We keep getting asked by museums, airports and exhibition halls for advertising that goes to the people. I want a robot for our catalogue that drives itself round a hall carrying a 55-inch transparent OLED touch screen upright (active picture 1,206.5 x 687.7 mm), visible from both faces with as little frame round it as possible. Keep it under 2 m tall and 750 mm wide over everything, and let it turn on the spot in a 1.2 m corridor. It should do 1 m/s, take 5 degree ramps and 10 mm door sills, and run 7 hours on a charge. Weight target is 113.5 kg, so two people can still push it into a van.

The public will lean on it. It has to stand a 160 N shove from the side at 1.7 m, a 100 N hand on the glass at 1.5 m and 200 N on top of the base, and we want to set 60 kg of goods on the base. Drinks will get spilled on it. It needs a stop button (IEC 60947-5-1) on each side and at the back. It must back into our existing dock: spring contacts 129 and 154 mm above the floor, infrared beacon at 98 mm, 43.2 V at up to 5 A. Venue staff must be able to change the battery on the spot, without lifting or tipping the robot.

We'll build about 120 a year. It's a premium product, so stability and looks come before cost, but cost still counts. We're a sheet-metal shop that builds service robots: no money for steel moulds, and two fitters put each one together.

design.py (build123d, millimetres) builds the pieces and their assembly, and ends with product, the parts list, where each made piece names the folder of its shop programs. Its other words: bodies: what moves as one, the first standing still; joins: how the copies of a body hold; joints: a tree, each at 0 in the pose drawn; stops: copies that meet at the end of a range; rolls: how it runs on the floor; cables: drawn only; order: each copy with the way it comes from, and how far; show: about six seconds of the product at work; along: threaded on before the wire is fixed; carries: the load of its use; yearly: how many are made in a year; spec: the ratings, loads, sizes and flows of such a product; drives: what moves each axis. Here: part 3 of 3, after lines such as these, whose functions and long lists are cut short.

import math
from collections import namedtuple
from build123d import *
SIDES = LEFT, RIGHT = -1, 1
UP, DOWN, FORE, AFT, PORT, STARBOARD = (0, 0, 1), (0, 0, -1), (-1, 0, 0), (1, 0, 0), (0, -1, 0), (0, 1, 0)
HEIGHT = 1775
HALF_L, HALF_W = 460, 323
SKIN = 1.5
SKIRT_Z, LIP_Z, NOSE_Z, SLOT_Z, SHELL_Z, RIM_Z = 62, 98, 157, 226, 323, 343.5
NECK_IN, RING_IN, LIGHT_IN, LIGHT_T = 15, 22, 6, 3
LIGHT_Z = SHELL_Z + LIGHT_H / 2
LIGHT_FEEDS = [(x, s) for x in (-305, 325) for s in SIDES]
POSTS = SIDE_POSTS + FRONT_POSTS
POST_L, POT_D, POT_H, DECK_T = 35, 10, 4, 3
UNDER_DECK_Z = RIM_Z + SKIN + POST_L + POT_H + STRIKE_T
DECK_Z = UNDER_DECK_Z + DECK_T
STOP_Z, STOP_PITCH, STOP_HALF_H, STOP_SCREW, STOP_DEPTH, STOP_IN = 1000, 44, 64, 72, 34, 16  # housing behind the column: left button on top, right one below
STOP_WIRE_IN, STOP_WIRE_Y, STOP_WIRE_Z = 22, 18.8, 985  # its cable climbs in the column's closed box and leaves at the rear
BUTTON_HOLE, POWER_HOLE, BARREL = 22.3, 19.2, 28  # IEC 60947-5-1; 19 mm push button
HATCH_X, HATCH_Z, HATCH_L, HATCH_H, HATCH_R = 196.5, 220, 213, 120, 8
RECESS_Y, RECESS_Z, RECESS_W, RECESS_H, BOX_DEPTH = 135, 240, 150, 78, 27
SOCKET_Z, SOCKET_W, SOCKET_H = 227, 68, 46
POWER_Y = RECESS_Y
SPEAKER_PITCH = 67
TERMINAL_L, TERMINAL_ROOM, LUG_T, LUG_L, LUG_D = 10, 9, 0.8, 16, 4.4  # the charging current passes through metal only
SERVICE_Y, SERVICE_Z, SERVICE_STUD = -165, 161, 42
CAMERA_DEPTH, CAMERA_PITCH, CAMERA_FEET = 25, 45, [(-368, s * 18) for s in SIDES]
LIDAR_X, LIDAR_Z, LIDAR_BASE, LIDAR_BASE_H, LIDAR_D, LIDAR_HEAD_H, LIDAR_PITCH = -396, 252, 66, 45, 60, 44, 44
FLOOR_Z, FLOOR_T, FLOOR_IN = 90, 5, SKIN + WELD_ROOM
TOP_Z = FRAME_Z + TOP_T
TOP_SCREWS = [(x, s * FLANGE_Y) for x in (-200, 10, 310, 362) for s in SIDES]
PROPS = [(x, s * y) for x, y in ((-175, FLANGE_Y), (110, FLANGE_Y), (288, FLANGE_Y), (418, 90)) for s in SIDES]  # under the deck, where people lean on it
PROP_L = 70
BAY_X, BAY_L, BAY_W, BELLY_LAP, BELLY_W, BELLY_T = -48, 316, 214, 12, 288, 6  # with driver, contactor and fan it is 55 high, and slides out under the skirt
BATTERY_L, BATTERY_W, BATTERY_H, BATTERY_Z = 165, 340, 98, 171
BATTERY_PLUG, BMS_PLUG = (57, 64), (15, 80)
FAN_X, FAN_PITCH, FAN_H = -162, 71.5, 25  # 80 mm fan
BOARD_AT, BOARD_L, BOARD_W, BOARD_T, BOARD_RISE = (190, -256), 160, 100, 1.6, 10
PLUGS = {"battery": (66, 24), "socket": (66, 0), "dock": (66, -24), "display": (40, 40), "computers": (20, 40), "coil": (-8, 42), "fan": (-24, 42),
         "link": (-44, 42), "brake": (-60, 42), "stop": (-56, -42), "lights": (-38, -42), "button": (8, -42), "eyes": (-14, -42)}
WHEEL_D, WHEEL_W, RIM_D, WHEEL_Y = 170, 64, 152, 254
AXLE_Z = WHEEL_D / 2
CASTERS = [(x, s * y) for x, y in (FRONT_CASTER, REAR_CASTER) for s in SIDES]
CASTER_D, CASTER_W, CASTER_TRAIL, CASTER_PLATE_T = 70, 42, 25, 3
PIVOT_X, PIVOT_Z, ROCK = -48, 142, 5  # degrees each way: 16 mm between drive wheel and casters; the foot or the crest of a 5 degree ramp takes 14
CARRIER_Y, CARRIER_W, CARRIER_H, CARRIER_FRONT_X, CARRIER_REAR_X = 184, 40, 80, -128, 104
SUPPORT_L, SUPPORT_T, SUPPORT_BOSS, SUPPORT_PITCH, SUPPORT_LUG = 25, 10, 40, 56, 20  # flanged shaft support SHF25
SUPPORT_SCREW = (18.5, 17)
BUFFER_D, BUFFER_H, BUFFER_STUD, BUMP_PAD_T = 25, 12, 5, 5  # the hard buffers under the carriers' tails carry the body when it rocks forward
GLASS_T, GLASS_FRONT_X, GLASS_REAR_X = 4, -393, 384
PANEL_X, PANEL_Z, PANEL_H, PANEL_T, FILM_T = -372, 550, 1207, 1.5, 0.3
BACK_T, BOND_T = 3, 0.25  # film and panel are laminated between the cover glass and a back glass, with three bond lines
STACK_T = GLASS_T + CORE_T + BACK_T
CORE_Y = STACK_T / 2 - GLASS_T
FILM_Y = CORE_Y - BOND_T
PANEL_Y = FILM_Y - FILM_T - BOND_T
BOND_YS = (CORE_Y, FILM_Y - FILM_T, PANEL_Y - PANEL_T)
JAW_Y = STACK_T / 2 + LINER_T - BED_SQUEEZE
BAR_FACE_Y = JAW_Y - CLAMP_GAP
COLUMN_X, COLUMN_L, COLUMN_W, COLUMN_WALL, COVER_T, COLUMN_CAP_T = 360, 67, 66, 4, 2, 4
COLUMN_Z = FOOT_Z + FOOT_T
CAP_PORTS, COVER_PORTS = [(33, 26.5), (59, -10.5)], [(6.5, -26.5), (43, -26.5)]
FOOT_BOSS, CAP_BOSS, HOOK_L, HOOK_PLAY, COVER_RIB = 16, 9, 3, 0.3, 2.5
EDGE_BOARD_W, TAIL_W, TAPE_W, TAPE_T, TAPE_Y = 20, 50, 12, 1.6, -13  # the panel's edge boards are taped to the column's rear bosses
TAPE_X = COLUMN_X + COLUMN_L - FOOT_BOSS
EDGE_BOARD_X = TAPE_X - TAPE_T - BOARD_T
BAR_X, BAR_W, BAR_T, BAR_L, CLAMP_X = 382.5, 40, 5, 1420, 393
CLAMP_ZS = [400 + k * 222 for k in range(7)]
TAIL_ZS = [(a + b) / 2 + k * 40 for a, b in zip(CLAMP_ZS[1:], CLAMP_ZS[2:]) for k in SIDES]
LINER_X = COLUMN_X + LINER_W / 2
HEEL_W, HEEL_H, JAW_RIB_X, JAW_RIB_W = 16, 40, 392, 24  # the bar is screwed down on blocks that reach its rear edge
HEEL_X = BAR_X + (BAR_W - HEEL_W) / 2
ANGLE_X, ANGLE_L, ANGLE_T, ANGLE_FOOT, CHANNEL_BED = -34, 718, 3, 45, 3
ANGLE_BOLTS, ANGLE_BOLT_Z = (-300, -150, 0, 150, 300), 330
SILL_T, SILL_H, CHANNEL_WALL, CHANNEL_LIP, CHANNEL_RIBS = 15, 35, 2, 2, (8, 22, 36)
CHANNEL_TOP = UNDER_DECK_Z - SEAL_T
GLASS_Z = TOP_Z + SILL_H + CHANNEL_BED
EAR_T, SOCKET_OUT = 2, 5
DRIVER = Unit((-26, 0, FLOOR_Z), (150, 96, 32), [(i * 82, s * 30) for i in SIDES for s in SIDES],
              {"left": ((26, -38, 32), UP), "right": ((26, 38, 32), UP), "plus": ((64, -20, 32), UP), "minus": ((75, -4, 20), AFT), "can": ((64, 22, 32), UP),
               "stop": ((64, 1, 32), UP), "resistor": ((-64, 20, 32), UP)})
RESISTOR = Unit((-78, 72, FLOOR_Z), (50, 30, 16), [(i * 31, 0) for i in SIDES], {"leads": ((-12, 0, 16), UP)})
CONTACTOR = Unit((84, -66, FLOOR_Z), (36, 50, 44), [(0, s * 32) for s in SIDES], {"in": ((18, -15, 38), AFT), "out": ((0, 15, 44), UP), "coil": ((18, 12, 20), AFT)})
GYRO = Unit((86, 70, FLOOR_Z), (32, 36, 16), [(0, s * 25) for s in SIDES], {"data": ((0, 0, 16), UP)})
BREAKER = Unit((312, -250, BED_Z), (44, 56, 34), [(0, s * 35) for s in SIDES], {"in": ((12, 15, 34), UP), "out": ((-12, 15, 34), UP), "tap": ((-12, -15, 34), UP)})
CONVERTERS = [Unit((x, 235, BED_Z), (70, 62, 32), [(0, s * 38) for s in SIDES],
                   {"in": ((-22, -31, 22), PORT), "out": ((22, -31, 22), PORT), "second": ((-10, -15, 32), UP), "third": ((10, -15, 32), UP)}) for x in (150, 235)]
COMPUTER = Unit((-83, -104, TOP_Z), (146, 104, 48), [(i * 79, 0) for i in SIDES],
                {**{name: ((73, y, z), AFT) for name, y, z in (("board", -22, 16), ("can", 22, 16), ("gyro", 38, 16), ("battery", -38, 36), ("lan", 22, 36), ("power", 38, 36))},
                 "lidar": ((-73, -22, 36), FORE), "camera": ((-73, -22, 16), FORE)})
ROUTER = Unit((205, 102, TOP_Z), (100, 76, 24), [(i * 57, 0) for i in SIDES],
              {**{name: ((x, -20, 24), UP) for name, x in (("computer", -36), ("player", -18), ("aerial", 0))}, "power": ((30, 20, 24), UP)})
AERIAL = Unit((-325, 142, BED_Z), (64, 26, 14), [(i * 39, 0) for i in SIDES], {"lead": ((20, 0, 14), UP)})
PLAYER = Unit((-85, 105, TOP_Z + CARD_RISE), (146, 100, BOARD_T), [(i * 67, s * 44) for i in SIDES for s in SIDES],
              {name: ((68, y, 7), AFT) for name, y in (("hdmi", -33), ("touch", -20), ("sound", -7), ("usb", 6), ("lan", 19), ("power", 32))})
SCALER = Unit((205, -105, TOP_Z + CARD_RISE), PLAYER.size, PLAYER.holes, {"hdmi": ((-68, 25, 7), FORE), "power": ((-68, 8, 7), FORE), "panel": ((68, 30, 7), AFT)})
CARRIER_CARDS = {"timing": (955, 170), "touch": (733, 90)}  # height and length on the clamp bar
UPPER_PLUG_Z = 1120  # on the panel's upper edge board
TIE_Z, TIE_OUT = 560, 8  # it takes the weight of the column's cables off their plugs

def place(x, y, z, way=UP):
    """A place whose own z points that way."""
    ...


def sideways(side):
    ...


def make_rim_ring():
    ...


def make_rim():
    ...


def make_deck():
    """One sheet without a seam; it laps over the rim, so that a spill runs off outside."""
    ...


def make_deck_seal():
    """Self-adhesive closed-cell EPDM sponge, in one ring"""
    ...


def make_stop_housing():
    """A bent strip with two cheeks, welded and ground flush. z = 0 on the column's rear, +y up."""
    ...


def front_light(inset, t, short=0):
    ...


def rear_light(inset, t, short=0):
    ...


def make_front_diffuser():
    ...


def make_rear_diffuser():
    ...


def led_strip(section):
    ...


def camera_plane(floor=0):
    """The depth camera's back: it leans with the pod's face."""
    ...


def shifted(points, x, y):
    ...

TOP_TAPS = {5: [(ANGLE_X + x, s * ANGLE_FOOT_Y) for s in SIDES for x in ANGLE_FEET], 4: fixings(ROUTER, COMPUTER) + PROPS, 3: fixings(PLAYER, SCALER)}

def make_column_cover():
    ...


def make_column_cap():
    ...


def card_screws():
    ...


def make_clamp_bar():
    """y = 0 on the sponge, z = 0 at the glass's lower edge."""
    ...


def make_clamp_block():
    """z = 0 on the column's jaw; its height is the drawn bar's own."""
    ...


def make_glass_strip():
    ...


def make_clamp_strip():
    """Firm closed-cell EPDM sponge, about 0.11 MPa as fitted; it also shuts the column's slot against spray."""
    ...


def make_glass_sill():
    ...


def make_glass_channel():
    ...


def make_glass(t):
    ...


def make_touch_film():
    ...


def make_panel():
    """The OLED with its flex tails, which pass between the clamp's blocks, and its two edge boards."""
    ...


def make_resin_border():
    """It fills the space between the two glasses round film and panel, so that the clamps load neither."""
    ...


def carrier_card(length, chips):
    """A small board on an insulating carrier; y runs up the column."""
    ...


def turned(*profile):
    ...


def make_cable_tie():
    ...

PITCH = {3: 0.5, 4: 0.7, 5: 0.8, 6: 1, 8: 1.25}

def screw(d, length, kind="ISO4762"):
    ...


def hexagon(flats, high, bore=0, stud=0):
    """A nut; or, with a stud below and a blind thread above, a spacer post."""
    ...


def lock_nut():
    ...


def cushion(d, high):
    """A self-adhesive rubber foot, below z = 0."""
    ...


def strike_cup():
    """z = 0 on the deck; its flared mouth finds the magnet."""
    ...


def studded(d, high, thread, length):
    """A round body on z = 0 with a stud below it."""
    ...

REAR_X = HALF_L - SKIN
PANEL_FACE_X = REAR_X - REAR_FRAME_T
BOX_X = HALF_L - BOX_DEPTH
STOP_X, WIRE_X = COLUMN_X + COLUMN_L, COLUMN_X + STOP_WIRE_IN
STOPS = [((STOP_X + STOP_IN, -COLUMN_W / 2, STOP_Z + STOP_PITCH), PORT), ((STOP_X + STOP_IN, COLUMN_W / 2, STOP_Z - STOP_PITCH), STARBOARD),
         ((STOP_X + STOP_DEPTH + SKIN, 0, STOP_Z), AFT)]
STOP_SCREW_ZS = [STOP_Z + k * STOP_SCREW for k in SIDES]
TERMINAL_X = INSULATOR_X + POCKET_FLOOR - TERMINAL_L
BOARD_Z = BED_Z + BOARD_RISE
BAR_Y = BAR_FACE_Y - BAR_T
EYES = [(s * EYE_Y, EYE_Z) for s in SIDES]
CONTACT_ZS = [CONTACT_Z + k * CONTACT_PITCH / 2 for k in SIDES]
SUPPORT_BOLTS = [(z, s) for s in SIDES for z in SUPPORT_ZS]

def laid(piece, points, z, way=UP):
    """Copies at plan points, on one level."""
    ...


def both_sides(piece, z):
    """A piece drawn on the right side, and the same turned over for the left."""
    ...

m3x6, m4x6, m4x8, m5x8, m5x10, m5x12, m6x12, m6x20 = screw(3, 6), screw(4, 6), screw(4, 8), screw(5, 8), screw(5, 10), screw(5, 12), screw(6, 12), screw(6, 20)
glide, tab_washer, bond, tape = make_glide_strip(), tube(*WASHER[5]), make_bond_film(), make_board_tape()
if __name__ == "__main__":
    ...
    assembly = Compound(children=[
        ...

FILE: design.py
        *laid(m5x8, TOP_TAPS[5], TOP_Z + ANGLE_T),  # Angle screw
        Location((ANGLE_X, 0, TOP_Z)) * make_glass_sill(),  # Glass sill-1
        Location((ANGLE_X, 0, TOP_Z + SILL_H)) * make_glass_channel(),  # Glass channel-1
        *[place(ANGLE_X + x, -SILL_T / 2 - ANGLE_T, ANGLE_BOLT_Z, PORT) * screw(6, 30) for x in ANGLE_BOLTS],  # Angle bolt
        *[place(ANGLE_X + x, SILL_T / 2 + ANGLE_T, ANGLE_BOLT_Z, STARBOARD) * lock_nut() for x in ANGLE_BOLTS],  # Angle nut
        place(LINER_X, JAW_Y, GLASS_Z + BAR_L / 2, PORT) * make_glass_strip(),  # Glass strip-1
        Location((GLASS_FRONT_X, STACK_T / 2, GLASS_Z)) * make_glass(GLASS_T),  # Cover glass-1
        Location((PANEL_X, FILM_Y, PANEL_Z)) * make_touch_film(),  # Touch film-1
        Location((PANEL_X, PANEL_Y, PANEL_Z)) * make_panel(),  # OLED panel-1
        *laid(bond, [(PANEL_X, y) for y in BOND_YS], PANEL_Z),  # Bond film
        *[place(TAPE_X, TAPE_Y, z, FORE) * tape for z in TAIL_ZS],  # Board tape
        Location((GLASS_FRONT_X, BACK_T - STACK_T / 2, GLASS_Z)) * make_glass(BACK_T),  # Back glass-1
        Location((GLASS_FRONT_X, CORE_Y, GLASS_Z)) * make_resin_border(),  # Resin border-1
        place(LINER_X, BAR_FACE_Y, GLASS_Z + BAR_L / 2, STARBOARD) * make_clamp_strip(),  # Clamp strip-1
        *[place(HEEL_X, JAW_Y, z, PORT) * make_clamp_block() for z in CLAMP_ZS],  # Clamp block
        *[place(HEEL_X - HEEL_W / 2, 0, z, AFT) * cushion(8, 1.5) for z in CLAMP_ZS],  # Glass cushion
        Location((BAR_X, BAR_FACE_Y, GLASS_Z)) * make_clamp_bar(),  # Clamp bar-1
        *[place(CLAMP_X, BAR_Y, z, PORT) * screw(5, 35) for z in CLAMP_ZS],  # Clamp screw
        place(BAR_X, BAR_Y, CARRIER_CARDS["timing"][0], PORT) * carrier_card(CARRIER_CARDS["timing"][1], 3),  # Timing board-1
        place(BAR_X, BAR_Y, CARRIER_CARDS["touch"][0], PORT) * carrier_card(CARRIER_CARDS["touch"][1], 1),  # Touch controller-1
        *[place(BAR_X, BAR_Y - EAR_T, z, PORT) * m3x6 for z in card_screws()],  # Column card screw
        place(BAR_X, BAR_Y, TIE_Z, PORT) * make_cable_tie(),  # Cable tie-1
        Location((COLUMN_X, 0, COLUMN_Z)) * make_column_cover(),  # Column cover-1
        Location((COLUMN_X, 0, HEIGHT)) * make_column_cap(),  # Column cap-1
        *laid(turned((0, -12), (2, -12), (2, -2.48), (4.48, 0), (0, 0)), shifted(CAP_PORTS + COVER_PORTS, COLUMN_X, 0), HEIGHT),  # Column cap screw
        place(STOP_X, 0, STOP_Z, AFT) * make_stop_housing(),  # Stop housing-1
        *[place(STOP_X + SKIN, 0, z, AFT) * m4x6 for z in STOP_SCREW_ZS],  # Stop housing screw

        *both_sides(led_strip(front_light), LIGHT_Z),  # Front LED strip
        *both_sides(led_strip(rear_light), LIGHT_Z),  # Rear LED strip
        *both_sides(make_front_diffuser(), LIGHT_Z),  # Front diffuser
        *both_sides(make_rear_diffuser(), LIGHT_Z),  # Rear diffuser
        Location((0, 0, RIM_Z)) * make_rim(),  # Rim-1
        Location((0, 0, RIM_Z)) * make_rim_ring(),  # Rim ring-1
        *laid(hexagon(7, POST_L, 4, 8), POSTS, RIM_Z + SKIN),  # Deck post
        *laid(studded(POT_D, POT_H, 4, 6), POSTS, RIM_Z + SKIN + POST_L),  # Deck magnet
        *laid(strike_cup(), POSTS, UNDER_DECK_Z, DOWN),  # Deck strike
        Location((0, 0, UNDER_DECK_Z)) * make_deck(),  # Deck-1
        Location((0, 0, CHANNEL_TOP)) * make_deck_seal(),  # Deck seal-1
    ])


# ---------------------------------------------------------------- the product

BLACK, WHITE, ZINC, RUBBER = "#1c1c1e paint", "#f2f2f2 paint", "zinc steel", "black rubber"
MADE = {
    ("mild steel S235", "dark grey paint"): ["Floor plate", "Left frame", "Right frame", "Bulkhead", "Battery tray", "Top plate"],
    ("mild steel S235", ZINC): ["Column foot", "Glass angle", "Clamp bar"],
    ("structural steel S355", ZINC): ["Rocker arm"],
    ("steel DC01", ZINC): ["Battery strap", "Camera bracket", "Lidar bracket", "Lip tab"],
    ("galvanised steel DX51D", ZINC): ["Wheel arch"],
    ("steel DC01", WHITE): ["Shell", "Slot wall", "Slot ceiling", "Ledge", "Neck", "Shell tab", "Switch box", "Hatch frame", "Hatch",
                            "Rear frame", "Rear panel", "Rim", "Rim ring"],
    ("aluminium 5052-H32", "#262628 paint"): ["Deck"],
    ("aluminium 6061-T6", "aluminium"): ["Carrier", "Shaft cap", "Caster block", "Glass sill", "Belly plate", "Clamp block"],
    ("aluminium 6063-T6", BLACK): ["Column", "Column cover"],
    ("aluminium 5052-H32", BLACK): ["Column cap", "Stop housing"],
    ("alloy steel 42CrMo4", "blackened steel"): ["Pivot shaft"],
    ("brass C360", "nickel"): ["Dock contact"],
    ("acetal (POM)", "black plastic"): ["Insulator"],
    ("ABS", WHITE): ["Nose"],
    ("ABS", "white plastic"): ["Nose post", "Wing post"],
    ("acrylic", "#b4ecff plastic"): ["Front diffuser", "Rear diffuser"],
    ("rubber EPDM", RUBBER): ["Glass channel", "Glass strip", "Pad"],
    ("foam", RUBBER): ["Clamp strip", "Deck seal"],
    ("FR4", "green plastic"): ["Power board"],
}

# Screws of casters, rockers, pivot, belly plate, column and glass clamps go in with medium thread locker
STANDARD = {
    "CLINCH M6": ["Flange nut", "Web nut"], "CLINCH M5": ["Tray nut"], "STUD M4x12": ["Lidar stud"],
    "STANDOFF M4x22": ["Ledge standoff"], "MAGNET 10x3": ["Hatch magnet"], "ISO2338 3x16": ["Cover pin"], "TAPPING 4.2x19": ["Nose screw"],
    "ISO4762 M3x6": ["Board screw", "Camera screw", "Card screw", "Column card screw"], "ISO4762 M3x8": ["Lidar screw"], "ISO7380 M3x6": ["Speaker screw"],
    "ISO4762 M4x6": ["Arch screw", "Terminal screw", "Stop housing screw"], "ISO4762 M4x8": ["Unit screw", "Computer screw", "Camera foot screw", "Router screw"],
    "ISO4762 M4x12": ["Contact screw"], "ISO4762 M5x20": ["Support clamp screw"], "ISO7380 M8x20": ["Pivot screw"],
    "ISO4762 M4x30": ["Fan screw"], "ISO10642 M4x12": ["Column cap screw"], "ISO4762 M5x12": ["Belly screw"],
    "ISO4762 M5x8": ["Caster screw", "Angle screw"], "ISO4762 M5x10": ["Shell screw", "Lip screw"],
    "ISO4762 M5x30": ["Caster block screw"], "ISO4762 M5x35": ["Clamp screw"], "ISO4762 M6x12": ["Top screw"],
    "ISO4762 M6x20": ["Support screw", "Arm screw"], "ISO4762 M6x30": ["Angle bolt"], "ISO4762 M6x35": ["Cap screw"], "ISO4762 M8x25": ["Foot screw"],
    "ISO4762 M8x35": ["Column screw"], "ISO4032 M4": ["Panel nut", "Port nut", "Insulator nut", "Lidar nut"],
    "ISO7040 M6": ["Angle nut"], "ISO7089 M4": ["Contact washer"], "DIN137 M4": ["Terminal washer"],
    "FOOT 25x5": ["Bump pad"], "FOOT 8x1.5": ["Glass cushion"], "FOOT 20x3": ["Strap cushion"],
}


def thread(male, d, z0, z1, x=0, y=0):
    return {"male": male, "d": d, "pitch": PITCH.get(d, 1), "from": [x, y, z0], "to": [x, y, z1]}


def bought(name, finish, material, grams, *threads):
    return {"bought": name, "finish": finish, "material": material, "grams": grams, **({"threads": list(threads)} if threads else {})}


def spacer_post(d, length, stud, grams):
    return bought(f"hexagon spacer M{d} x {length}, male-female", "brass", "brass", grams, thread(True, d, 0, -stud), thread(False, d, length, length - stud - 2))


MOTOR = "brushless servo hub motor 170 mm, 36-48 V 5.5 A, 8.5 N m, with encoder and spring-applied 24 V brake of 10 N m with hand release, IP65"
CASTER = "twin-wheel swivel caster 70 mm, 80 kg"
PANEL_NUT = bought("panel nut M22 x 1", "nickel", "brass", 6, thread(False, 22, 0, 4))
TAB_WASHER = bought("heavy washer DIN 7349 M5", ZINC, "steel", 2.4)
UNITS = {
    "Motor stator": bought(MOTOR, "blackened steel", "steel", 2750), "Motor rotor": bought(MOTOR, "#202022 paint", "aluminium", 1550), "Tyre": bought(MOTOR, RUBBER, "rubber", 280),
    "Caster plate": bought(CASTER, "blackened steel", "steel", 190), "Caster fork": bought(CASTER, "blackened steel", "steel", 210),
    "Caster wheel": bought(CASTER, "black plastic", "polyurethane", 160),
    "Buffer": bought("polyurethane buffer 25 x 12, 90 Shore A, with M6 stud", RUBBER, "rubber PU", 16, thread(True, 6, 0, -BUFFER_STUD)),
    "Pivot bush": bought("flanged plain bush ISO 3547 20 x 23 x 16.5, steel-backed PTFE", "steel", "steel", 16),
    "Shaft support": bought("flanged shaft support SHF25", "aluminium", "aluminium", 80, thread(False, 5, -0.75, -SUPPORT_LUG / 2, *SUPPORT_SCREW)),
    "Pivot washer": bought("large washer DIN 440 M8", ZINC, "steel", 13), "Shell washer": TAB_WASHER, "Lip washer": TAB_WASHER,
    "Foot shim": bought("laminated shim washer 9 x 20 x 1, peels in 0.05 layers", "stainless steel", "stainless steel", 2),
    "Motor driver": bought("two-channel servo driver 24-48 V, 2 x 15 A, 30 A peak, CAN, with logic supply, inrush limiter, stop input, brake chopper and two brake outputs", BLACK, "aluminium", 450),
    "Braking resistor": bought("aluminium-housed braking resistor 10 ohm 50 W", "aluminium", "aluminium", 50),
    "Contactor": bought("DC contactor 48 V 50 A, coil 12 V 2 W", "black plastic", "PA6", 190),
    "Gyroscope": bought("single-axis gyroscope module 5 V, USB", "#c0281e paint", "aluminium", 30),
    "Breaker": bought("DC circuit breaker and main switch 48 V 40 A", "black plastic", "PA6", 130),
    "Computer converter": bought("DC-DC converter 30-60 V to 12 V 8 A", "aluminium", "aluminium", 270),
    "Display converter": bought("DC-DC converter 30-60 V to 24 V 8 A", "aluminium", "aluminium", 270),
    "Antenna": bought("Wi-Fi and 433 MHz puck antenna", "black plastic", "ABS", 35),
    "Fan": bought("fan 80 x 25, 12 V 1.8 W", "black plastic", "PBT", 80),
    "Navigation computer": bought("fanless navigation computer 12 V 15 W", "dark grey paint", "aluminium", 950),
    "Battery": bought("LiFePO4 battery pack 38.4 V 25 Ah with handle, BMS protection, RS485 charge gauge, fuse and thermistor", "#2a5fb0 paint", "steel", 9000),
    "Glide strip": bought("self-adhesive nylon glide strip 20 x 2 x 330, ends bevelled", "white plastic", "PA6", 15),
    "Strap screw": bought("knurled thumb screw DIN 464 M5 x 10", ZINC, "steel", 16, thread(True, 5, 0, -10)),
    "Ring terminal": bought("crimp ring terminal M4 for 1.5 mm2", "nickel", "copper", 1),
    "Depth camera": bought("depth camera 79 x 63 degrees, USB 5 V 2.5 W", "#303032 plastic", "aluminium", 90, *[thread(False, 3, 0, 8, s * CAMERA_PITCH / 2) for s in SIDES]),
    "Lidar": bought("lidar 905 nm, 270 degrees, 25 m, 12 V 3 W", "black plastic", "PC", 260,
                    *[thread(False, 3, 0, -8, i * LIDAR_PITCH / 2, s * LIDAR_PITCH / 2) for i in SIDES for s in SIDES]),
    "Speaker": bought("boxed speaker 8 ohm 10 W", "black plastic", "ABS", 190, *[thread(False, 3, 0, -6, 0, k * SPEAKER_PITCH / 2) for k in SIDES]),
    "Charge socket": bought("charging socket 60 V 10 A with rubber flap, M22", "#38383a plastic", "PA6", 35, thread(True, 22, 0, -16)),
    "Stop button": bought("emergency stop button 22 mm, twist release, two NC contacts 3 A", "#dc1e23 plastic", "PA6", 45, thread(True, 22, 0, -16)),
    "Power button": bought("latching push button 19 mm, 48 V 3 A", "stainless steel", "stainless steel", 20, thread(True, 19, 0, -16)),
    "Dock sensor": bought("infrared docking receiver 5 V, M22", "black plastic", "PC", 12, thread(True, 22, 0, -16)),
    "Socket nut": PANEL_NUT, "Stop nut": PANEL_NUT, "Sensor nut": PANEL_NUT,
    "Power nut": bought("panel nut M19 x 1", "nickel", "brass", 4, thread(False, 19, 0, 3)),
    "Service port": bought("panel USB and audio socket block 5 V", "black plastic", "ABS", 25),
    "Rear stud": bought("weld stud ISO 13918 M4 x 12", "steel", "mild steel S235", 1.3, thread(True, 4, 1, 12)),
    "Insulator stud": bought("weld stud ISO 13918 M4 x 16", "steel", "mild steel S235", 1.7, thread(True, 4, 1, 16)),
    "Weld nut": bought("hexagon weld nut DIN 929 M8", "steel", "mild steel S235", 6, thread(False, 8, 0, 6.5)),
    "Media player": bought("media player board, four cores, 4 GB, 12 V 8 W", "green plastic", "FR4", 160),
    "Display controller": bought("HDMI display controller board 24 V 6 W", "green plastic", "FR4", 170),
    "Router": bought("Wi-Fi router with 433 MHz call receiver, 12 V 4 W", "dark grey paint", "steel", 240),
    "Timing board": bought("OLED timing board on insulating carrier, 24 V 4 W", "green plastic", "FR4", 60),
    "Touch controller": bought("ten-point touch controller on insulating carrier, USB 5 V", "green plastic", "FR4", 25),
    "Cover glass": bought("tempered glass 777 x 1433 x 4, edges ground", "clear", "glass", 11150),
    "Back glass": bought("tempered glass 777 x 1433 x 3, edges ground", "clear", "glass", 8350),
    "Resin border": bought("clear UV-curing laminating resin", "clear", "acrylic", 620),
    "Bond film": bought("optically clear adhesive film 731 x 1207 x 0.25", "clear", "acrylic", 220),
    "Board tape": bought("double-sided acrylic foam tape 12 x 50 x 1.6", "grey plastic", "foam", 0.7),
    "Touch film": bought("capacitive touch film, 55 inch", "clear", "PET", 370),
    "OLED panel": bought("transparent OLED panel 55 inch, 1920 x 1080, active 1206.5 x 687.7, 24 V 70 W", "#0c1420 plastic", "glass", 3500),
    "Front LED strip": bought("LED strip 12 V 1.5 W, self-adhesive", "#d8f4ff plastic", "silicone", 8),
    "Rear LED strip": bought("LED strip 12 V 1.5 W, self-adhesive, rear", "#d8f4ff plastic", "silicone", 8),
    "Board post": spacer_post(3, BOARD_RISE, 4, 2), "Card post": spacer_post(3, BOARD_RISE, 4, 2),
    "Terminal post": spacer_post(4, TERMINAL_L, 6, 3.5), "Deck post": spacer_post(4, POST_L, 8, 12), "Deck support": spacer_post(4, PROP_L, 6, 24),
    "Grommet": bought("open rubber grommet for a 60 mm hole in 5 mm plate", RUBBER, "rubber", 14),
    "Edge trim": bought("self-adhesive edge trim for 3 mm sheet", RUBBER, "rubber", 7),
    "Cable tie": bought("self-adhesive tie mount 19 x 19 with cable tie", "black plastic", "PA6", 2),
    "Deck bumper": bought("rubber foot 20 x 11 with M4 stud", RUBBER, "rubber", 6, thread(True, 4, 0, -6)),
    "Deck magnet": bought("pot magnet 10 x 4 with M4 stud, 25 N", "nickel", "steel", 3, thread(True, 4, 0, -6)),
    "Deck strike": bought("self-adhesive steel strike cup 14 x 3", "nickel", "steel", 2),
}


def each(name, count, first=1):
    return [f"{name}-{k}" for k in range(first, first + count)]


def joined(copies, to, how):
    return [[copy, to, how] for copy in copies]


def put(copies, way=None, travel=0):
    copies = [copies] if isinstance(copies, str) else copies
    return {"put": copies, **({"from": list(way), "travel": travel} if way else {})}


def put_by(copies, *path):
    return {"put": [copies] if isinstance(copies, str) else copies, "path": [list(move) for move in path]}


def group(name, *steps):
    return {"group": name, "steps": list(steps)}


HANDS = list(zip((1, 2), SIDES, ("left", "right")))
FRAMES = {LEFT: "Left frame-1", RIGHT: "Right frame-1"}
CASTER_NAMES = ["front left", "front right", "rear left", "rear right"]
LAYERS = ["Cover glass-1", "Bond film-1", "Touch film-1", "Bond film-2", "OLED panel-1", "Bond film-3", "Back glass-1"]
NOSE_POST_NAMES = each("Nose post", 2) + each("Wing post", 2)
TAPES = each("Board tape", len(TAIL_ZS))
CAMERA_BACK = tuple(-camera_plane().z_dir)


def rocker_steps(n, side, hand):
    """One rocker: built on the bench, lowered through the wheel's opening and slid onto its journal. The motor is raised into it, as it comes out for service."""
    return [
        group(f"{hand} rocker", put(f"Carrier-{n}"), put(f"Pivot bush-{2 * n - 1}", PORT, 20), put(f"Pivot bush-{2 * n}", STARBOARD, 20),
              put(f"Rocker arm-{n}", DOWN, 50), put(each("Arm screw", 4, 4 * n - 3), DOWN, 60)),
        put_by(f"@{hand} rocker", (0, side * 60, 0), (0, 0, 250)), put(f"Pivot washer-{n}", sideways(side), 130), put(f"Pivot screw-{n}", sideways(side), 130),
        put([f"Motor stator-{n}", f"Motor rotor-{n}", f"Tyre-{n}"], DOWN, 120), put(f"Shaft cap-{n}", DOWN, 100), put(each("Cap screw", 4, 4 * n - 3), DOWN, 100)]


# Nuts, studs and standoffs are pressed into the loose sheets; frame and shell are then welded and coated.
# Lidar, nose, camera, belly plate and battery go in after the shell, the way they come out for service while the robot stands on its wheels.
# The edge boards' tape keeps its outer liner until the screen stands in its channel. The deck's strikes are set on their magnets and stick to the deck
# where its seal has centred it; for service the stop housing comes off, and the deck is lifted by its edge and slid up the screen. The hatch is pulled by a suction cup.
ORDER = [
    *[group(f"{hand} frame", put(FRAMES[side]), put(each("Flange nut", 8)[n - 1::2], DOWN, 10), put(each("Web nut", 2, 2 * n - 1), sideways(-side), 10))
      for n, side, hand in HANDS],
    group("tray", put("Battery tray-1"), put("Tray nut-1", DOWN, 10)),
    put("Floor plate-1"), put(["@left frame"], UP, 20), put(["@right frame"], UP, 20), put(each("Bulkhead", 2), UP, 220),
    put("@tray", PORT, 520),
    *[put_by(f"Edge trim-{n}", (0, 0, 10), (0, side * 220, 0)) for n, side, hand in HANDS],
    put_by(each("Glide strip", 2), (0, 0, 1), (0, -500, 0)), *[put_by(f"Glide strip-{n + 2}", (-side, 0, 0), (0, -500, 0)) for n, side, hand in HANDS], put("Pad-1", UP, 130),
    put("Pivot shaft-1", PORT, 540), *[put(f"Shaft support-{n}", sideways(side), 220) for n, side, hand in HANDS],
    *[put(each("Support screw", 2, 2 * n - 1), sideways(side), 220) for n, side, hand in HANDS],
    *[put_by(f"Support clamp screw-{n}", (0, 0, 30), (0, side * 220, 0)) for n, side, hand in HANDS],
    put(each("Buffer", 2) + each("Bump pad", 2), UP, 220), *[step for hand in HANDS for step in rocker_steps(*hand)], put(each("Caster block", 2), DOWN, 60),
    *[put([f"Caster plate-{n}", f"Caster fork-{n}", f"Caster wheel-{n}"], DOWN, 20) for n in range(1, 5)],
    put(each("Caster screw", 8) + each("Caster block screw", 8), DOWN, 130),
    put(each("Wheel arch", 2), UP, 220), put(each("Arch screw", 8), UP, 220),
    put(["Breaker-1", "Computer converter-1", "Display converter-1", "Antenna-1"], UP, 220), put(each("Unit screw", 8), UP, 220),
    put(each("Board post", 4), UP, 220), put("Power board-1", UP, 220), put(each("Board screw", 4), UP, 220),
    group("shell",
          group("ceiling", put("Slot ceiling-1"), put(each("Lidar stud", 4), DOWN, 20)), group("ledge", put("Ledge-1"), put(each("Ledge standoff", len(POSTS)), DOWN, 30)),
          put("Shell-1"), put("Slot wall-1", FORE, 420), put("@ceiling", UP, 110), put(each("Shell tab", 6), DOWN, 70),
          put_by("Switch box-1", (-10, 0, 0), (0, 0, 130)),
          put_by("Hatch frame-1", (0, 10, 0), (0, 0, 180)), put("@ledge", UP, 10), put("Neck-1", UP, 30),
          put_by(each("Rear stud", 6) + each("Insulator stud", 2), (-45, 0, 0), (0, 0, 220)), put(each("Hatch magnet", 4), PORT, 10),
          put("Rear frame-1", FORE, 60),
          group("rear panel", put("Rear panel-1"), put("Speaker-1", FORE, 10), put(each("Speaker screw", 2), AFT, 12),
                put("Charge socket-1", AFT, 40), put("Socket nut-1", FORE, 40)),
          put("@rear panel", FORE, 60), put(each("Panel nut", 4), FORE, 60),
          put(["Power button-1", *each("Dock sensor", 2)], AFT, 70), put(["Power nut-1", *each("Sensor nut", 2)], FORE, 40),
          put("Service port-1", FORE, 40), put(each("Port nut", 2), FORE, 40),
          group("contacts", put("Insulator-1"), put(each("Dock contact", 2), AFT, 20), put(each("Contact washer", 4), FORE, 20), put(each("Contact screw", 4), FORE, 20),
                *[put(each(name, 2), FORE, 20) for name in ("Terminal post", "Ring terminal", "Terminal washer", "Terminal screw")]),
          put("@contacts", FORE, 40), put(each("Insulator nut", 2), FORE, 40),
          put("Lidar bracket-1", UP, 130), put(each("Lidar nut", 4), UP, 130)),
    put("@shell", UP, 260), put(each("Shell washer", 6), UP, 270), put(each("Shell screw", 6), UP, 270),
    put(each("Lip tab", 2), DOWN, 40), put(each("Lip washer", 2), DOWN, 100), put(each("Lip screw", 2), DOWN, 100),
    put_by("Lidar-1", (0, 0, -40), (-150, 0, 0)), put(each("Lidar screw", 4), UP, 100),
    group("belly", put("Belly plate-1"), put(["Motor driver-1", "Contactor-1", "Gyroscope-1", "Braking resistor-1", "Fan-1"], UP, 60),
          put(each("Unit screw", 10, 9), UP, 60), put(each("Fan screw", 4), UP, 60)),
    put_by("@belly", (0, 0, 1 + BELLY_T - FLOOR_Z), (-800, 0, 0)), put(each("Belly screw", 6), DOWN, 70),
    group("top plate", put("Top plate-1"), put(each("Weld nut", 4), DOWN, 10)), put("@top plate", UP, 60), put(each("Top screw", 8), UP, 60),
    put(each("Grommet", 2), UP, 60), put(each("Card post", 8), UP, 60), put(["Media player-1", "Display controller-1", "Router-1"], UP, 60),
    put(each("Card screw", 8) + each("Router screw", 2), UP, 60),
    put(each("Deck support", len(PROPS)), UP, 60), put(each("Deck bumper", len(PROPS)), UP, 20),
    group("nose", put("Nose-1"), put(NOSE_POST_NAMES, DOWN, 70)), put_by("@nose", (0, 0, 4), (-380, 0, 0)), put(each("Nose screw", 4), DOWN, 120),
    group("camera", put("Camera bracket-1"), put("Depth camera-1", FORE, 30), put(each("Camera screw", 2), CAMERA_BACK, 50)),
    put_by("@camera", (7, 0, -1), (0, 0, -150)), put(each("Camera foot screw", 2), DOWN, 100),
    put("Battery-1", PORT, 520), group("strap", put("Battery strap-1"), put("Strap cushion-1", DOWN, 10)), put("@strap", PORT, 200),
    put_by("Strap screw-1", (0, 0, 14), (0, -200, 0)), put(each("Foot shim", 4), UP, 90),
    group("column", put("Column foot-1"), put(each("Cover pin", 2), UP, 20), put("Column-1", UP, 20), put(each("Column screw", 3), DOWN, 45), put("Glass strip-1", PORT, 80)),
    put("@column", UP, 60), put(each("Foot screw", 4), UP, 1500),
    put("Glass angle-2", UP, 60), put(each("Angle screw", 4, 5), UP, 100), put("Glass sill-1", UP, 100), put("Glass channel-1", UP, 60),
    group("screen", put("Cover glass-1"), *[put(layer, PORT, 30) for layer in LAYERS[1:]],
          {"put": ["Resin border-1"], "in_place": "poured"}, put(TAPES, AFT, 10)), put("@screen", UP, 1450),
    put_by("Glass angle-1", (0, -4, 0), (0, 0, 1500)), put(each("Angle bolt", 5), PORT, 36), put(each("Angle nut", 5), STARBOARD, 20), put(each("Angle screw", 4), UP, 1500),
    put("Navigation computer-1", UP, 90), put(each("Computer screw", 2), UP, 90),
    group("clamp bar", put("Clamp bar-1"), put(["Clamp strip-1", *each("Clamp block", 7)], STARBOARD, 10), put_by(each("Glass cushion", 7), (-1, 0, 0), (0, 20, 0))),
    put_by("@clamp bar", (0, -60, 0), (0, 0, 10), (0, -280, 0)), put(each("Clamp screw", 7), PORT, 350),
    put(["Timing board-1", "Touch controller-1", "Cable tie-1"], PORT, 330), put(each("Column card screw", 4), PORT, 330),
    put_by("Column cover-1", (0, 0, 80), (-HOOK_L - 0.5, 0, 0), (0, -330, 0)), put("Column cap-1", UP, 10), put(each("Column cap screw", 4), UP, 20),
    put(each("Front LED strip", 2) + each("Rear LED strip", 2), UP, 1500), put(each("Front diffuser", 2) + each("Rear diffuser", 2), UP, 1500),
    group("rim", put("Rim-1"), put("Rim ring-1", DOWN, 10)), put("@rim", UP, 1450), put(each("Deck post", len(POSTS)), UP, 1450),
    put(each("Deck magnet", len(POSTS)), UP, 1450),
    put(each("Deck strike", len(POSTS)), UP, 1450), group("deck", put("Deck-1"), put("Deck seal-1", DOWN, 10)), put("@deck", UP, 1450),
    group("stop housing", put("Stop housing-1"), put("Stop button-1", PORT, 60), put("Stop button-2", STARBOARD, 60), put("Stop button-3", AFT, 60),
          put_by("Stop nut-1", (0, 34, 0), (-60, 0, 0)), put_by("Stop nut-2", (0, -34, 0), (-60, 0, 0)), put("Stop nut-3", FORE, 60)),
    put("@stop housing", AFT, 60), put(each("Stop housing screw", 2), AFT, 60), put("Hatch-1", PORT, 10),
]


def run(d, colour, *corners, start="frame"):
    """A cable along straight runs, with bends of a little over three diameters' radius; to the end of its second bend it moves with the body start."""
    points = [Vector(*c) for c in corners]
    ways = [(b - a).normalized() for a, b in zip(points, points[1:])]
    through = [(points[0], ways[0])]
    for corner, a, b in zip(points[1:], ways, ways[1:]):
        reach = 3.3 * d * math.tan(math.radians(a.get_angle(b) / 2))
        through += [(corner - a * reach, a), (corner + b * reach, b)]
    through.append((points[-1], ways[-1]))
    return {"d": d, "finish": f"{colour} rubber",
            "through": [["frame" if k > 4 else start, [round(v, 1) for v in point], [round(v, 3) for v in way]] for k, (point, way) in enumerate(through)]}


def lead(point, way, out):
    """From a socket straight out."""
    return [Vector(*point), Vector(*point) + Vector(*way) * out]


def leaves(unit, socket, out=20):
    point, way = unit.sockets[socket]
    return lead(Vector(*unit.at) + Vector(*point) + Vector(*way) * SOCKET_OUT, way, out)


def enters(unit, socket, out=20):
    return leaves(unit, socket, out)[::-1]


def from_board(name, z, dx=0, dy=0):
    (x, y), = shifted([PLUGS[name]], BOARD_AT[0] + dx, BOARD_AT[1] + dy)
    return [(x, y, BOARD_Z + BOARD_T + 6), (x, y, z)]


def from_battery(dx, out):
    return lead((HATCH_X + BATTERY_PLUG[0] + dx, -BATTERY_W / 2 - 12, BATTERY_Z + BATTERY_PLUG[1]), PORT, out)


def to_rear(x, y, z, out):
    return lead((x, y, z), FORE, out)[::-1]


def from_light(n, dx=0):
    x, side = LIGHT_FEEDS[n]
    return lead((x + dx, side * (HALF_W - NECK_IN), LIGHT_Z), sideways(-side), 40)


def in_tie(dx):
    return [(BAR_X + dx, BAR_Y - TIE_OUT, TIE_Z + k * 20) for k in SIDES]


def card_end(name, end):
    z, length = CARRIER_CARDS[name]
    return z + end * (length / 2 - 17)


# Rails and what they feed:
# - Battery, 38.4 V (43.2 charging), through a 40 A breaker on 6 mm2: contactor, then the servo driver (2 x 16.5 A peak), then each hub motor
#   by one cable with its three phases, Hall, encoder and brake lines. CAN from the navigation computer. The driver brakes the motors into the
#   battery or, when that is full or cut off, into the braking resistor.
# - 24 V, 2 x 0.8 A to lift and 2 x 0.4 A to hold, the driver's brake outputs, made from the contactor's side of its supply: the two brakes. Their springs
#   apply them at rest and whenever that supply or the driver's logic is lost: 10 N m each, where a 5 degree ramp with 60 kg aboard asks 6.9.
#   A lever on each, under the skirt, frees it for pushing.
# - Battery through the breaker on 1.5 mm2 to the power board's 10 A fuse: 5 A in from dock contacts or charge socket, each by a 7.5 A fuse and blocking
#   diodes, so that neither is live and a flat or switched-off robot charges; a MOSFET switches fused feeds of 3.2 A to the display converter and 1.3 A
#   to the computer converter. The pack's own gauge reports charge, current and temperature to the navigation computer by RS485.
# - 24 V 8 A, display converter: display controller, and through it the timing board, with a flat cable to each of the panel's two edge boards.
# - 12 V 8 A, computer converter: navigation computer (lidar; depth camera and gyroscope by USB), media player (speaker, touch, service port), router.
# - 12 V 3 A, power board, started by the power button: fan, four lights and the driver's logic. The three stop buttons lie in series in two loops:
#   one feeds the contactor's coil from 12 V, the other holds the driver's stop input at ground, so that any button cuts the drives' supply and has
#   the driver stop the wheels and drop the brakes. A charger in the socket opens the contactor too.
# - 5 V 0.1 A, power board: its controller and the two dock sensors.
# No two plugs of the power board have the same housing.
# In the base the cables are sleeved and tied to the frame every 150 mm; those ties are not drawn
CABLES = [
    *[run(7, "black", (0, side * WHEEL_Y, AXLE_Z), (0, side * 100, AXLE_Z), (0, side * 100, 165), (-110, side * 100, 165), (-110, side * 38, 200),
          *enters(DRIVER, hand, 73), start=f"{hand} carrier") for n, side, hand in HANDS],  # a slack loop
    run(5, "red", *from_battery(9, 53), *enters(BREAKER, "in", 101)),
    run(5, "red", *leaves(BREAKER, "out", 24), (292, -190, 158), (262, -150, 140), (262, -81, 131), *enters(CONTACTOR, "in", 40)),
    run(5, "red", *leaves(CONTACTOR, "out", 24), *enters(DRIVER, "plus", 42)),
    run(5, "black", *from_battery(-9, 42), (244, -224, 146), (244, -4, 146), (150, -4, 146), *enters(DRIVER, "minus", 40)),
    run(3, "red", *leaves(BREAKER, "tap", 20), *from_board("battery", 154, dy=-2)[::-1]),
    run(3, "black", *from_battery(0, 48), *from_board("battery", 154, dy=2)[::-1]),
    run(4, "red", *from_board("display", 138), (230, 130, 138), *enters(CONVERTERS[1], "in", 30)),
    run(4, "red", *from_board("computers", 138), (210, 40, 138), (128, 100, 125), *enters(CONVERTERS[0], "in", 50)),
    run(4, "blue", *from_board("coil", 138), (182, -54, 138), *enters(CONTACTOR, "coil", 30)),
    run(4, "black", *from_board("fan", 146), (166, -109, 146), (110, -109, 146), (40, -109, 123), (FAN_X, -109, 123), (FAN_X, -70, 107), (FAN_X, -40, 107)),
    run(4, "grey", *from_board("link", 138), (146, -72, 138), (130, -50, 156), (100, -70, 156), (56, -98, 230), (56, -98, 320), *enters(COMPUTER, "board", 25)),
    run(4, "grey", *lead((HATCH_X + BMS_PLUG[0], -BATTERY_W / 2 - SOCKET_OUT, BATTERY_Z + BMS_PLUG[1]), PORT, 30), (100, -205, 290), (60, -190, 340),
        *enters(COMPUTER, "battery", 35)),
    run(4, "yellow", *from_board("brake", 138), (130, -30, 138), (120, 6, 165), *enters(DRIVER, "stop", 38)),
    run(4, "white", *leaves(DRIVER, "resistor", 20), *enters(RESISTOR, "leads", 36)),
    run(4, "yellow", *from_board("stop", 158), (300, -306, 158), (385, -306, 172), (402, -200, 180), (402, 140, 180), (WIRE_X, 172, 180), (WIRE_X, 172, 309),
        (WIRE_X, STOP_WIRE_Y, 309), (WIRE_X, STOP_WIRE_Y, STOP_WIRE_Z), (STOP_X + STOP_IN, STOP_WIRE_Y, STOP_WIRE_Z),
        (STOP_X + STOP_IN, STOP_WIRE_Y, STOP_Z - STOP_PITCH + 11)),  # four cores, out and back for both loops
    *[run(3, "yellow", (STOP_X + STOP_IN, s * 8, STOP_Z - s * (STOP_PITCH - 11)), (STOP_X + STOP_IN, s * 8, STOP_Z - s * 7.5)) for s in SIDES],
    run(4, "white", *from_board("button", 150), (350, -298, 150), (395, -226, 150), (391, -190, 196), (393, POWER_Y, 196), (391, POWER_Y, 220),
        *to_rear(BOX_X - BARREL, POWER_Y, RECESS_Z, 14)),
    *[run(4, "grey", *from_board("eyes", 136 + 2.5 * s, -2.5 * s), (205, -290, 136 + 2.5 * s), (350, -285, 140 + 2.5 * s), (408, -200, 136 + 2.5 * s), (408, y, 136 + 2.5 * s),
          *to_rear(HALF_L - BARREL, y, z + 3, 24)) for s, (y, z) in zip(SIDES, EYES)],
    *[run(3, colour, *from_board("dock", 162 + 2 * s, dy=-2 * s), (350, -270, 162 + 2 * s), (414, -200, z + 16), (414, -90, z),
          *lead((TERMINAL_X - LUG_D / 2, -LUG_L, z), PORT, 35)[::-1]) for s, z, colour in zip(SIDES, CONTACT_ZS, ("black", "red"))],
    run(5, "black", *from_board("socket", 166), (334, -250, 166), (370, -195, 210), (402, -140, 210), (402, -60, 210), *to_rear(PANEL_FACE_X - BARREL, 0, SOCKET_Z, 24)),
    run(4, "white", *from_board("lights", 128, -2), (134, -287, 128), (101, -287, 128), (101, -287, 210), (70, -287, 245), (70, -287, LIGHT_Z), *from_light(0, 2.1)[::-1]),
    run(4, "white", *from_light(0, -2.1), (-403, -110, LIGHT_Z), (-403, 110, LIGHT_Z), *from_light(1, -2.1)[::-1]),
    run(4, "white", *from_light(1, 2.1), *from_light(3)[::-1]),
    run(4, "white", *from_board("lights", 136, 2), (138, -284, 136), (101, -274, 136), (101, -274, 230), (80, -266, LIGHT_Z), *from_light(2)[::-1]),
    run(4, "red", *leaves(CONVERTERS[1], "out", 100), (257, 60, 150), (140, 30, 150), (100, 26, 152), (92, -40, 215), (82, -97, 240), *enters(SCALER, "power", 50)),
    run(4, "red", *leaves(CONVERTERS[0], "out", 149), (100, 50, 135), (68, -66, 235), *enters(COMPUTER, "power", 73)),
    run(4, "red", *leaves(CONVERTERS[0], "second", 60), (90, 200, 240), (90, 190, 321), *enters(PLAYER, "power", 60)),
    run(4, "red", *leaves(CONVERTERS[0], "third", 224), *enters(ROUTER, "power", 23)),
    run(4, "green", *leaves(COMPUTER, "can", 53), (48, -82, 215), *enters(DRIVER, "can", 63)),
    run(4, "black", *leaves(COMPUTER, "gyro", 59), (54, -66, 235), *enters(GYRO, "data", 100)),
    run(5, "blue", *leaves(COMPUTER, "lan", 65), (60, -82, 255), (60, -40, 255), (85, 82, 255), (85, 82, 358), *enters(ROUTER, "computer", 25)),
    run(5, "blue", *leaves(PLAYER, "lan", 50), (90, 124, 366), *enters(ROUTER, "player", 33)),
    run(3, "black", *leaves(AERIAL, "lead", 16), (-205, 138, 130), (-205, 138, 245), (-175, 180, 285), (-175, 180, 350), (205, 180, 350), *enters(ROUTER, "aerial", 17)),
    run(5, "blue", *leaves(COMPUTER, "lidar", 159), (-320, -126, LIDAR_Z - 10), (-320, 0, LIDAR_Z - 10), (LIDAR_X + LIDAR_BASE / 2 + SOCKET_OUT, 0, LIDAR_Z - 10)),
    run(4, "black", *leaves(COMPUTER, "camera", 139), (-300, -126, 270), (-262, -70, 240), (-262, -70, 122), (-295, -105, 122), (-327, -56, 122), (-368, -39, 125),
        camera_plane().from_local_coords((39, 0, 0))),
    run(5, "black", *leaves(PLAYER, "hdmi", 62), (50, 72, 280), (77, -80, 280), *enters(SCALER, "hdmi", 55)),
    run(4, "black", *leaves(PLAYER, "touch", 74), (62, 85, 270), (82, -68, 270), (82, -68, 342), (300, -68, 342), (335, -80, 310), (376, -80, 310), (376, -21, 310),
        (376, -21, TIE_Z - 90), *in_tie(-3.6), (376, -21, card_end("touch", -1) - 20), (376, BAR_Y - 6, card_end("touch", -1) - 3)),
    run(4, "black", *leaves(PLAYER, "sound", 82), (70, 98, 287), (70, 40, 287), (100, -20, 287), (100, -100, 285), (350, -100, 285), (350, -40, 240), (398, -40, 240),
        *to_rear(PANEL_FACE_X - SKIN - 30, -RECESS_Y, RECESS_Z, 25)),
    run(4, "black", *leaves(PLAYER, "usb", 60), (100, 178, 321), (400, 178, 321), (400, 178, 286), (400, -120, 286), (420, SERVICE_Y, 286),
        *to_rear(REAR_X - 16, SERVICE_Y, SERVICE_Z, 22.5)),
    run(6, "black", *leaves(SCALER, "panel", 25), (340, -92, 308), (385, -92, 308), (385, -17, 308), (385, -22, 390),
        *in_tie(2.6), (385, -27, TIE_Z + 90), (385, -27, card_end("timing", -1) - 30), (385, BAR_Y - 8, card_end("timing", -1) - 3)),
    run(1, "white", (BAR_X + 12, BAR_Y - 6, card_end("timing", 1)), (EDGE_BOARD_X, BAR_Y - 6, card_end("timing", 1))),
    run(1, "white", (BAR_X - 8, BAR_Y - 6, card_end("timing", 1) + 3), (BAR_X - 8, BAR_Y - 6, UPPER_PLUG_Z), (EDGE_BOARD_X, BAR_Y - 6, UPPER_PLUG_Z)),
    run(1, "white", (BAR_X + 12, BAR_Y - 6, card_end("touch", 1)), (EDGE_BOARD_X - 1.5, BAR_Y - 6, card_end("touch", 1)),
        (EDGE_BOARD_X - 1.5, BAR_Y - 6, CARRIER_CARDS["touch"][0]), (EDGE_BOARD_X - 1.5, FILM_Y - FILM_T, CARRIER_CARDS["touch"][0])),
]

product = {
    "name": "Mobile advertising robot with a transparent OLED screen",
    "yearly": 120,
    "pieces": {
        **{name: {"folder": name.lower().replace(" ", "_").replace("-", "_"), "material": material, "finish": finish} for (material, finish), names in MADE.items() for name in names},
        **{name: {"bought": size} for size, names in STANDARD.items() for name in names},
        **UNITS,
    },
    "bodies": {
        "frame": ["Floor plate-1"],
        **{f"{hand} carrier": [f"Carrier-{n}", f"Shaft cap-{n}", f"Motor stator-{n}", *each("Cap screw", 4, 4 * n - 3), *each("Pivot bush", 2, 2 * n - 1), f"Rocker arm-{n}",
                               *each("Arm screw", 4, 4 * n - 3), f"Caster block-{n}", f"Caster plate-{n}", *each("Caster block screw", 4, 4 * n - 3)]
           for n, side, hand in HANDS},
        **{f"{hand} wheel": [f"Motor rotor-{n}", f"Tyre-{n}"] for n, side, hand in HANDS},
        **{f"{name} fork": [f"Caster fork-{n}"] for n, name in enumerate(CASTER_NAMES, 1)},
        **{f"{name} caster": [f"Caster wheel-{n}"] for n, name in enumerate(CASTER_NAMES, 1)},
    },

    # Glasses, film and panel are bonded with clear adhesive film and resin, the nose's posts with solvent, the hatch magnets with epoxy; all other glue is foam or film tape
    "joins": [
        *joined([*FRAMES.values(), *each("Bulkhead", 2)], "Floor plate-1", "weld"),
        *[[copy, frame, "weld"] for copy in [*each("Bulkhead", 2), "Battery tray-1"] for frame in FRAMES.values()],
        *[[f"Flange nut-{n}", FRAMES[math.copysign(1, y)], "press"] for n, (x, y) in enumerate(TOP_SCREWS, 1)],
        *[[f"Web nut-{n}", FRAMES[s], "press"] for n, (z, s) in enumerate(SUPPORT_BOLTS, 1)],
        ["Tray nut-1", "Battery tray-1", "press"], *joined(each("Shaft support", 2), "Pivot shaft-1", "clamp"),
        *[join for n, side, hand in HANDS for join in joined(each("Pivot bush", 2, 2 * n - 1), f"Carrier-{n}", "press")],
        *joined([*each("Glide strip", 4), "Pad-1"], "Battery tray-1", "glue"), ["Strap cushion-1", "Battery strap-1", "glue"],
        *joined(each("Bump pad", 2), "Floor plate-1", "glue"), *joined(NOSE_POST_NAMES, "Nose-1", "glue"),
        *joined(["Slot wall-1", "Slot ceiling-1", "Ledge-1", "Switch box-1", "Hatch frame-1", *each("Shell tab", 4, 3)], "Shell-1", "weld"),
        *joined(each("Shell tab", 2), "Slot wall-1", "weld"), ["Slot wall-1", "Slot ceiling-1", "weld"], ["Neck-1", "Ledge-1", "weld"], ["Rim-1", "Rim ring-1", "weld"],
        *[["Shell-1", stud, "weld"] for stud in each("Rear stud", 6) + each("Insulator stud", 2)], *joined(each("Lidar stud", 4), "Slot ceiling-1", "press"),
        *joined(each("Lip tab", 2), "Shell-1", "glue"),
        *joined(each("Ledge standoff", len(POSTS)), "Ledge-1", "press"), *joined(each("Hatch magnet", 4), "Hatch frame-1", "glue"), *joined(each("Hatch magnet", 4), "Hatch-1", "magnet"),
        *joined(each("Weld nut", 4), "Top plate-1", "weld"), *joined(each("Cover pin", 2), "Column foot-1", "press"),
        ["Glass strip-1", "Column-1", "glue"], ["Glass channel-1", "Glass sill-1", "glue"], *joined(["Clamp strip-1", *each("Clamp block", 7)], "Clamp bar-1", "glue"),
        *[[a, b, "glue"] for a, b in zip(LAYERS, LAYERS[1:])], *joined(TAPES, "OLED panel-1", "glue"), *joined(TAPES, "Column-1", "glue"),
        *joined(["Cover glass-1", "Back glass-1"], "Resin border-1", "glue"), *[[f"Glass cushion-{n}", f"Clamp block-{n}", "glue"] for n in range(1, 8)],
        ["Cable tie-1", "Clamp bar-1", "glue"], *[[f"Edge trim-{n}", FRAMES[side], "glue"] for n, side, hand in HANDS],
        *joined(each("Front LED strip", 2) + each("Rear LED strip", 2), "Neck-1", "glue"), *joined(each("Front diffuser", 2) + each("Rear diffuser", 2), "Ledge-1", "glue"),
        *joined([*each("Deck strike", len(POSTS)), "Deck seal-1"], "Deck-1", "glue"),
        *[[f"Deck magnet-{n}", f"Deck strike-{n}", "magnet"] for n in range(1, len(POSTS) + 1)],
    ],
    "joints": [
        *[{"name": f"{hand} suspension", "type": "hinge", "on": "frame", "moves": f"{hand} carrier", "at": [PIVOT_X, side * CARRIER_Y, PIVOT_Z], "axis": PORT,
           "range": [-ROCK, ROCK]}  # the drive wheel goes down at the foot of a ramp, and up at its crest or over a sill
          for n, side, hand in HANDS],
        *[{"name": f"{hand} wheel", "type": "hinge", "on": f"{hand} carrier", "moves": f"{hand} wheel", "at": [0, side * WHEEL_Y, AXLE_Z], "axis": PORT} for n, side, hand in HANDS],
        *[{"name": f"{name} swivel", "type": "hinge", "on": on, "moves": f"{name} fork", "at": [x, y, FLOOR_Z - 11], "axis": UP}
          for name, on, (x, y) in zip(CASTER_NAMES, ("left carrier", "right carrier", "frame", "frame"), CASTERS)],
        *[{"name": f"{name} caster", "type": "hinge", "on": f"{name} fork", "moves": f"{name} caster", "at": [x + CASTER_TRAIL, y, CASTER_D / 2], "axis": PORT}
          for name, (x, y) in zip(CASTER_NAMES, CASTERS)],
    ],
    "stops": [stop for n, side, hand in HANDS for stop in (
        {"joint": f"{hand} suspension", "at": ROCK, "between": [f"Rocker arm-{n}", f"Bump pad-{n}"]},
        {"joint": f"{hand} suspension", "at": -ROCK, "between": [f"Carrier-{n}", f"Buffer-{n}"]})],
    # It takes sills nose first: from rest, 15 mm asks 18 N m empty, and 10 mm asks 24 N m with 60 kg aboard
    "drives": [{"joint": f"{hand} wheel", "by": [f"Motor stator-{n}", f"Motor rotor-{n}"], "rated": 8.5, "peak": 25.5, "speed": 674, "brake": True}
               for n, side, hand in HANDS],
    "rolls": {"along": FORE, "wheels": [[f"{hand} wheel", f"Tyre-{n}"] for n, side, hand in HANDS] + [[f"{name} caster", f"Caster wheel-{n}"] for n, name in enumerate(CASTER_NAMES, 1)]},
    "cables": CABLES,
    "order": ORDER,
    "show": [
        {"light": True, "seconds": 0.3}, {"move": {"roll": 600}, "seconds": 1.5},
        {"move": {f"{name} swivel": 180 for name in CASTER_NAMES}, "seconds": 1.2}, {"move": {"roll": 0}, "seconds": 1.5},
        {"move": {f"{name} swivel": 0 for name in CASTER_NAMES}, "seconds": 1}],
    "carries": [{"on": ["Deck-1"], "newtons": 600}],  # the chassis' load limit of 60 kg
    # 135 W is the mean, with the panel at 45 W and the robot driving half the time, its brakes held open
    "spec": {"size": [HALF_L + STOPS[-1][0][0] + 23, 2 * HALF_W, HEIGHT], "grams": 113500, "volts": 38.4, "watts": 135, "run_hours": 7, "loads": [
        {"on": "Cover glass-1", "newtons": 100, "way": PORT, "at": [GLASS_FRONT_X + 70, STACK_T / 2, 1500]},  # a hand leans on the touch side
        {"on": "Column-1", "newtons": 160, "way": PORT, "at": [COLUMN_X + COLUMN_L / 2, COLUMN_W / 2, 1700]},  # a shove; it tips at 170 to 185 N, as the casters lie
        {"on": "Deck-1", "newtons": 200, "way": DOWN, "at": [0, 200, DECK_Z]}]},
}
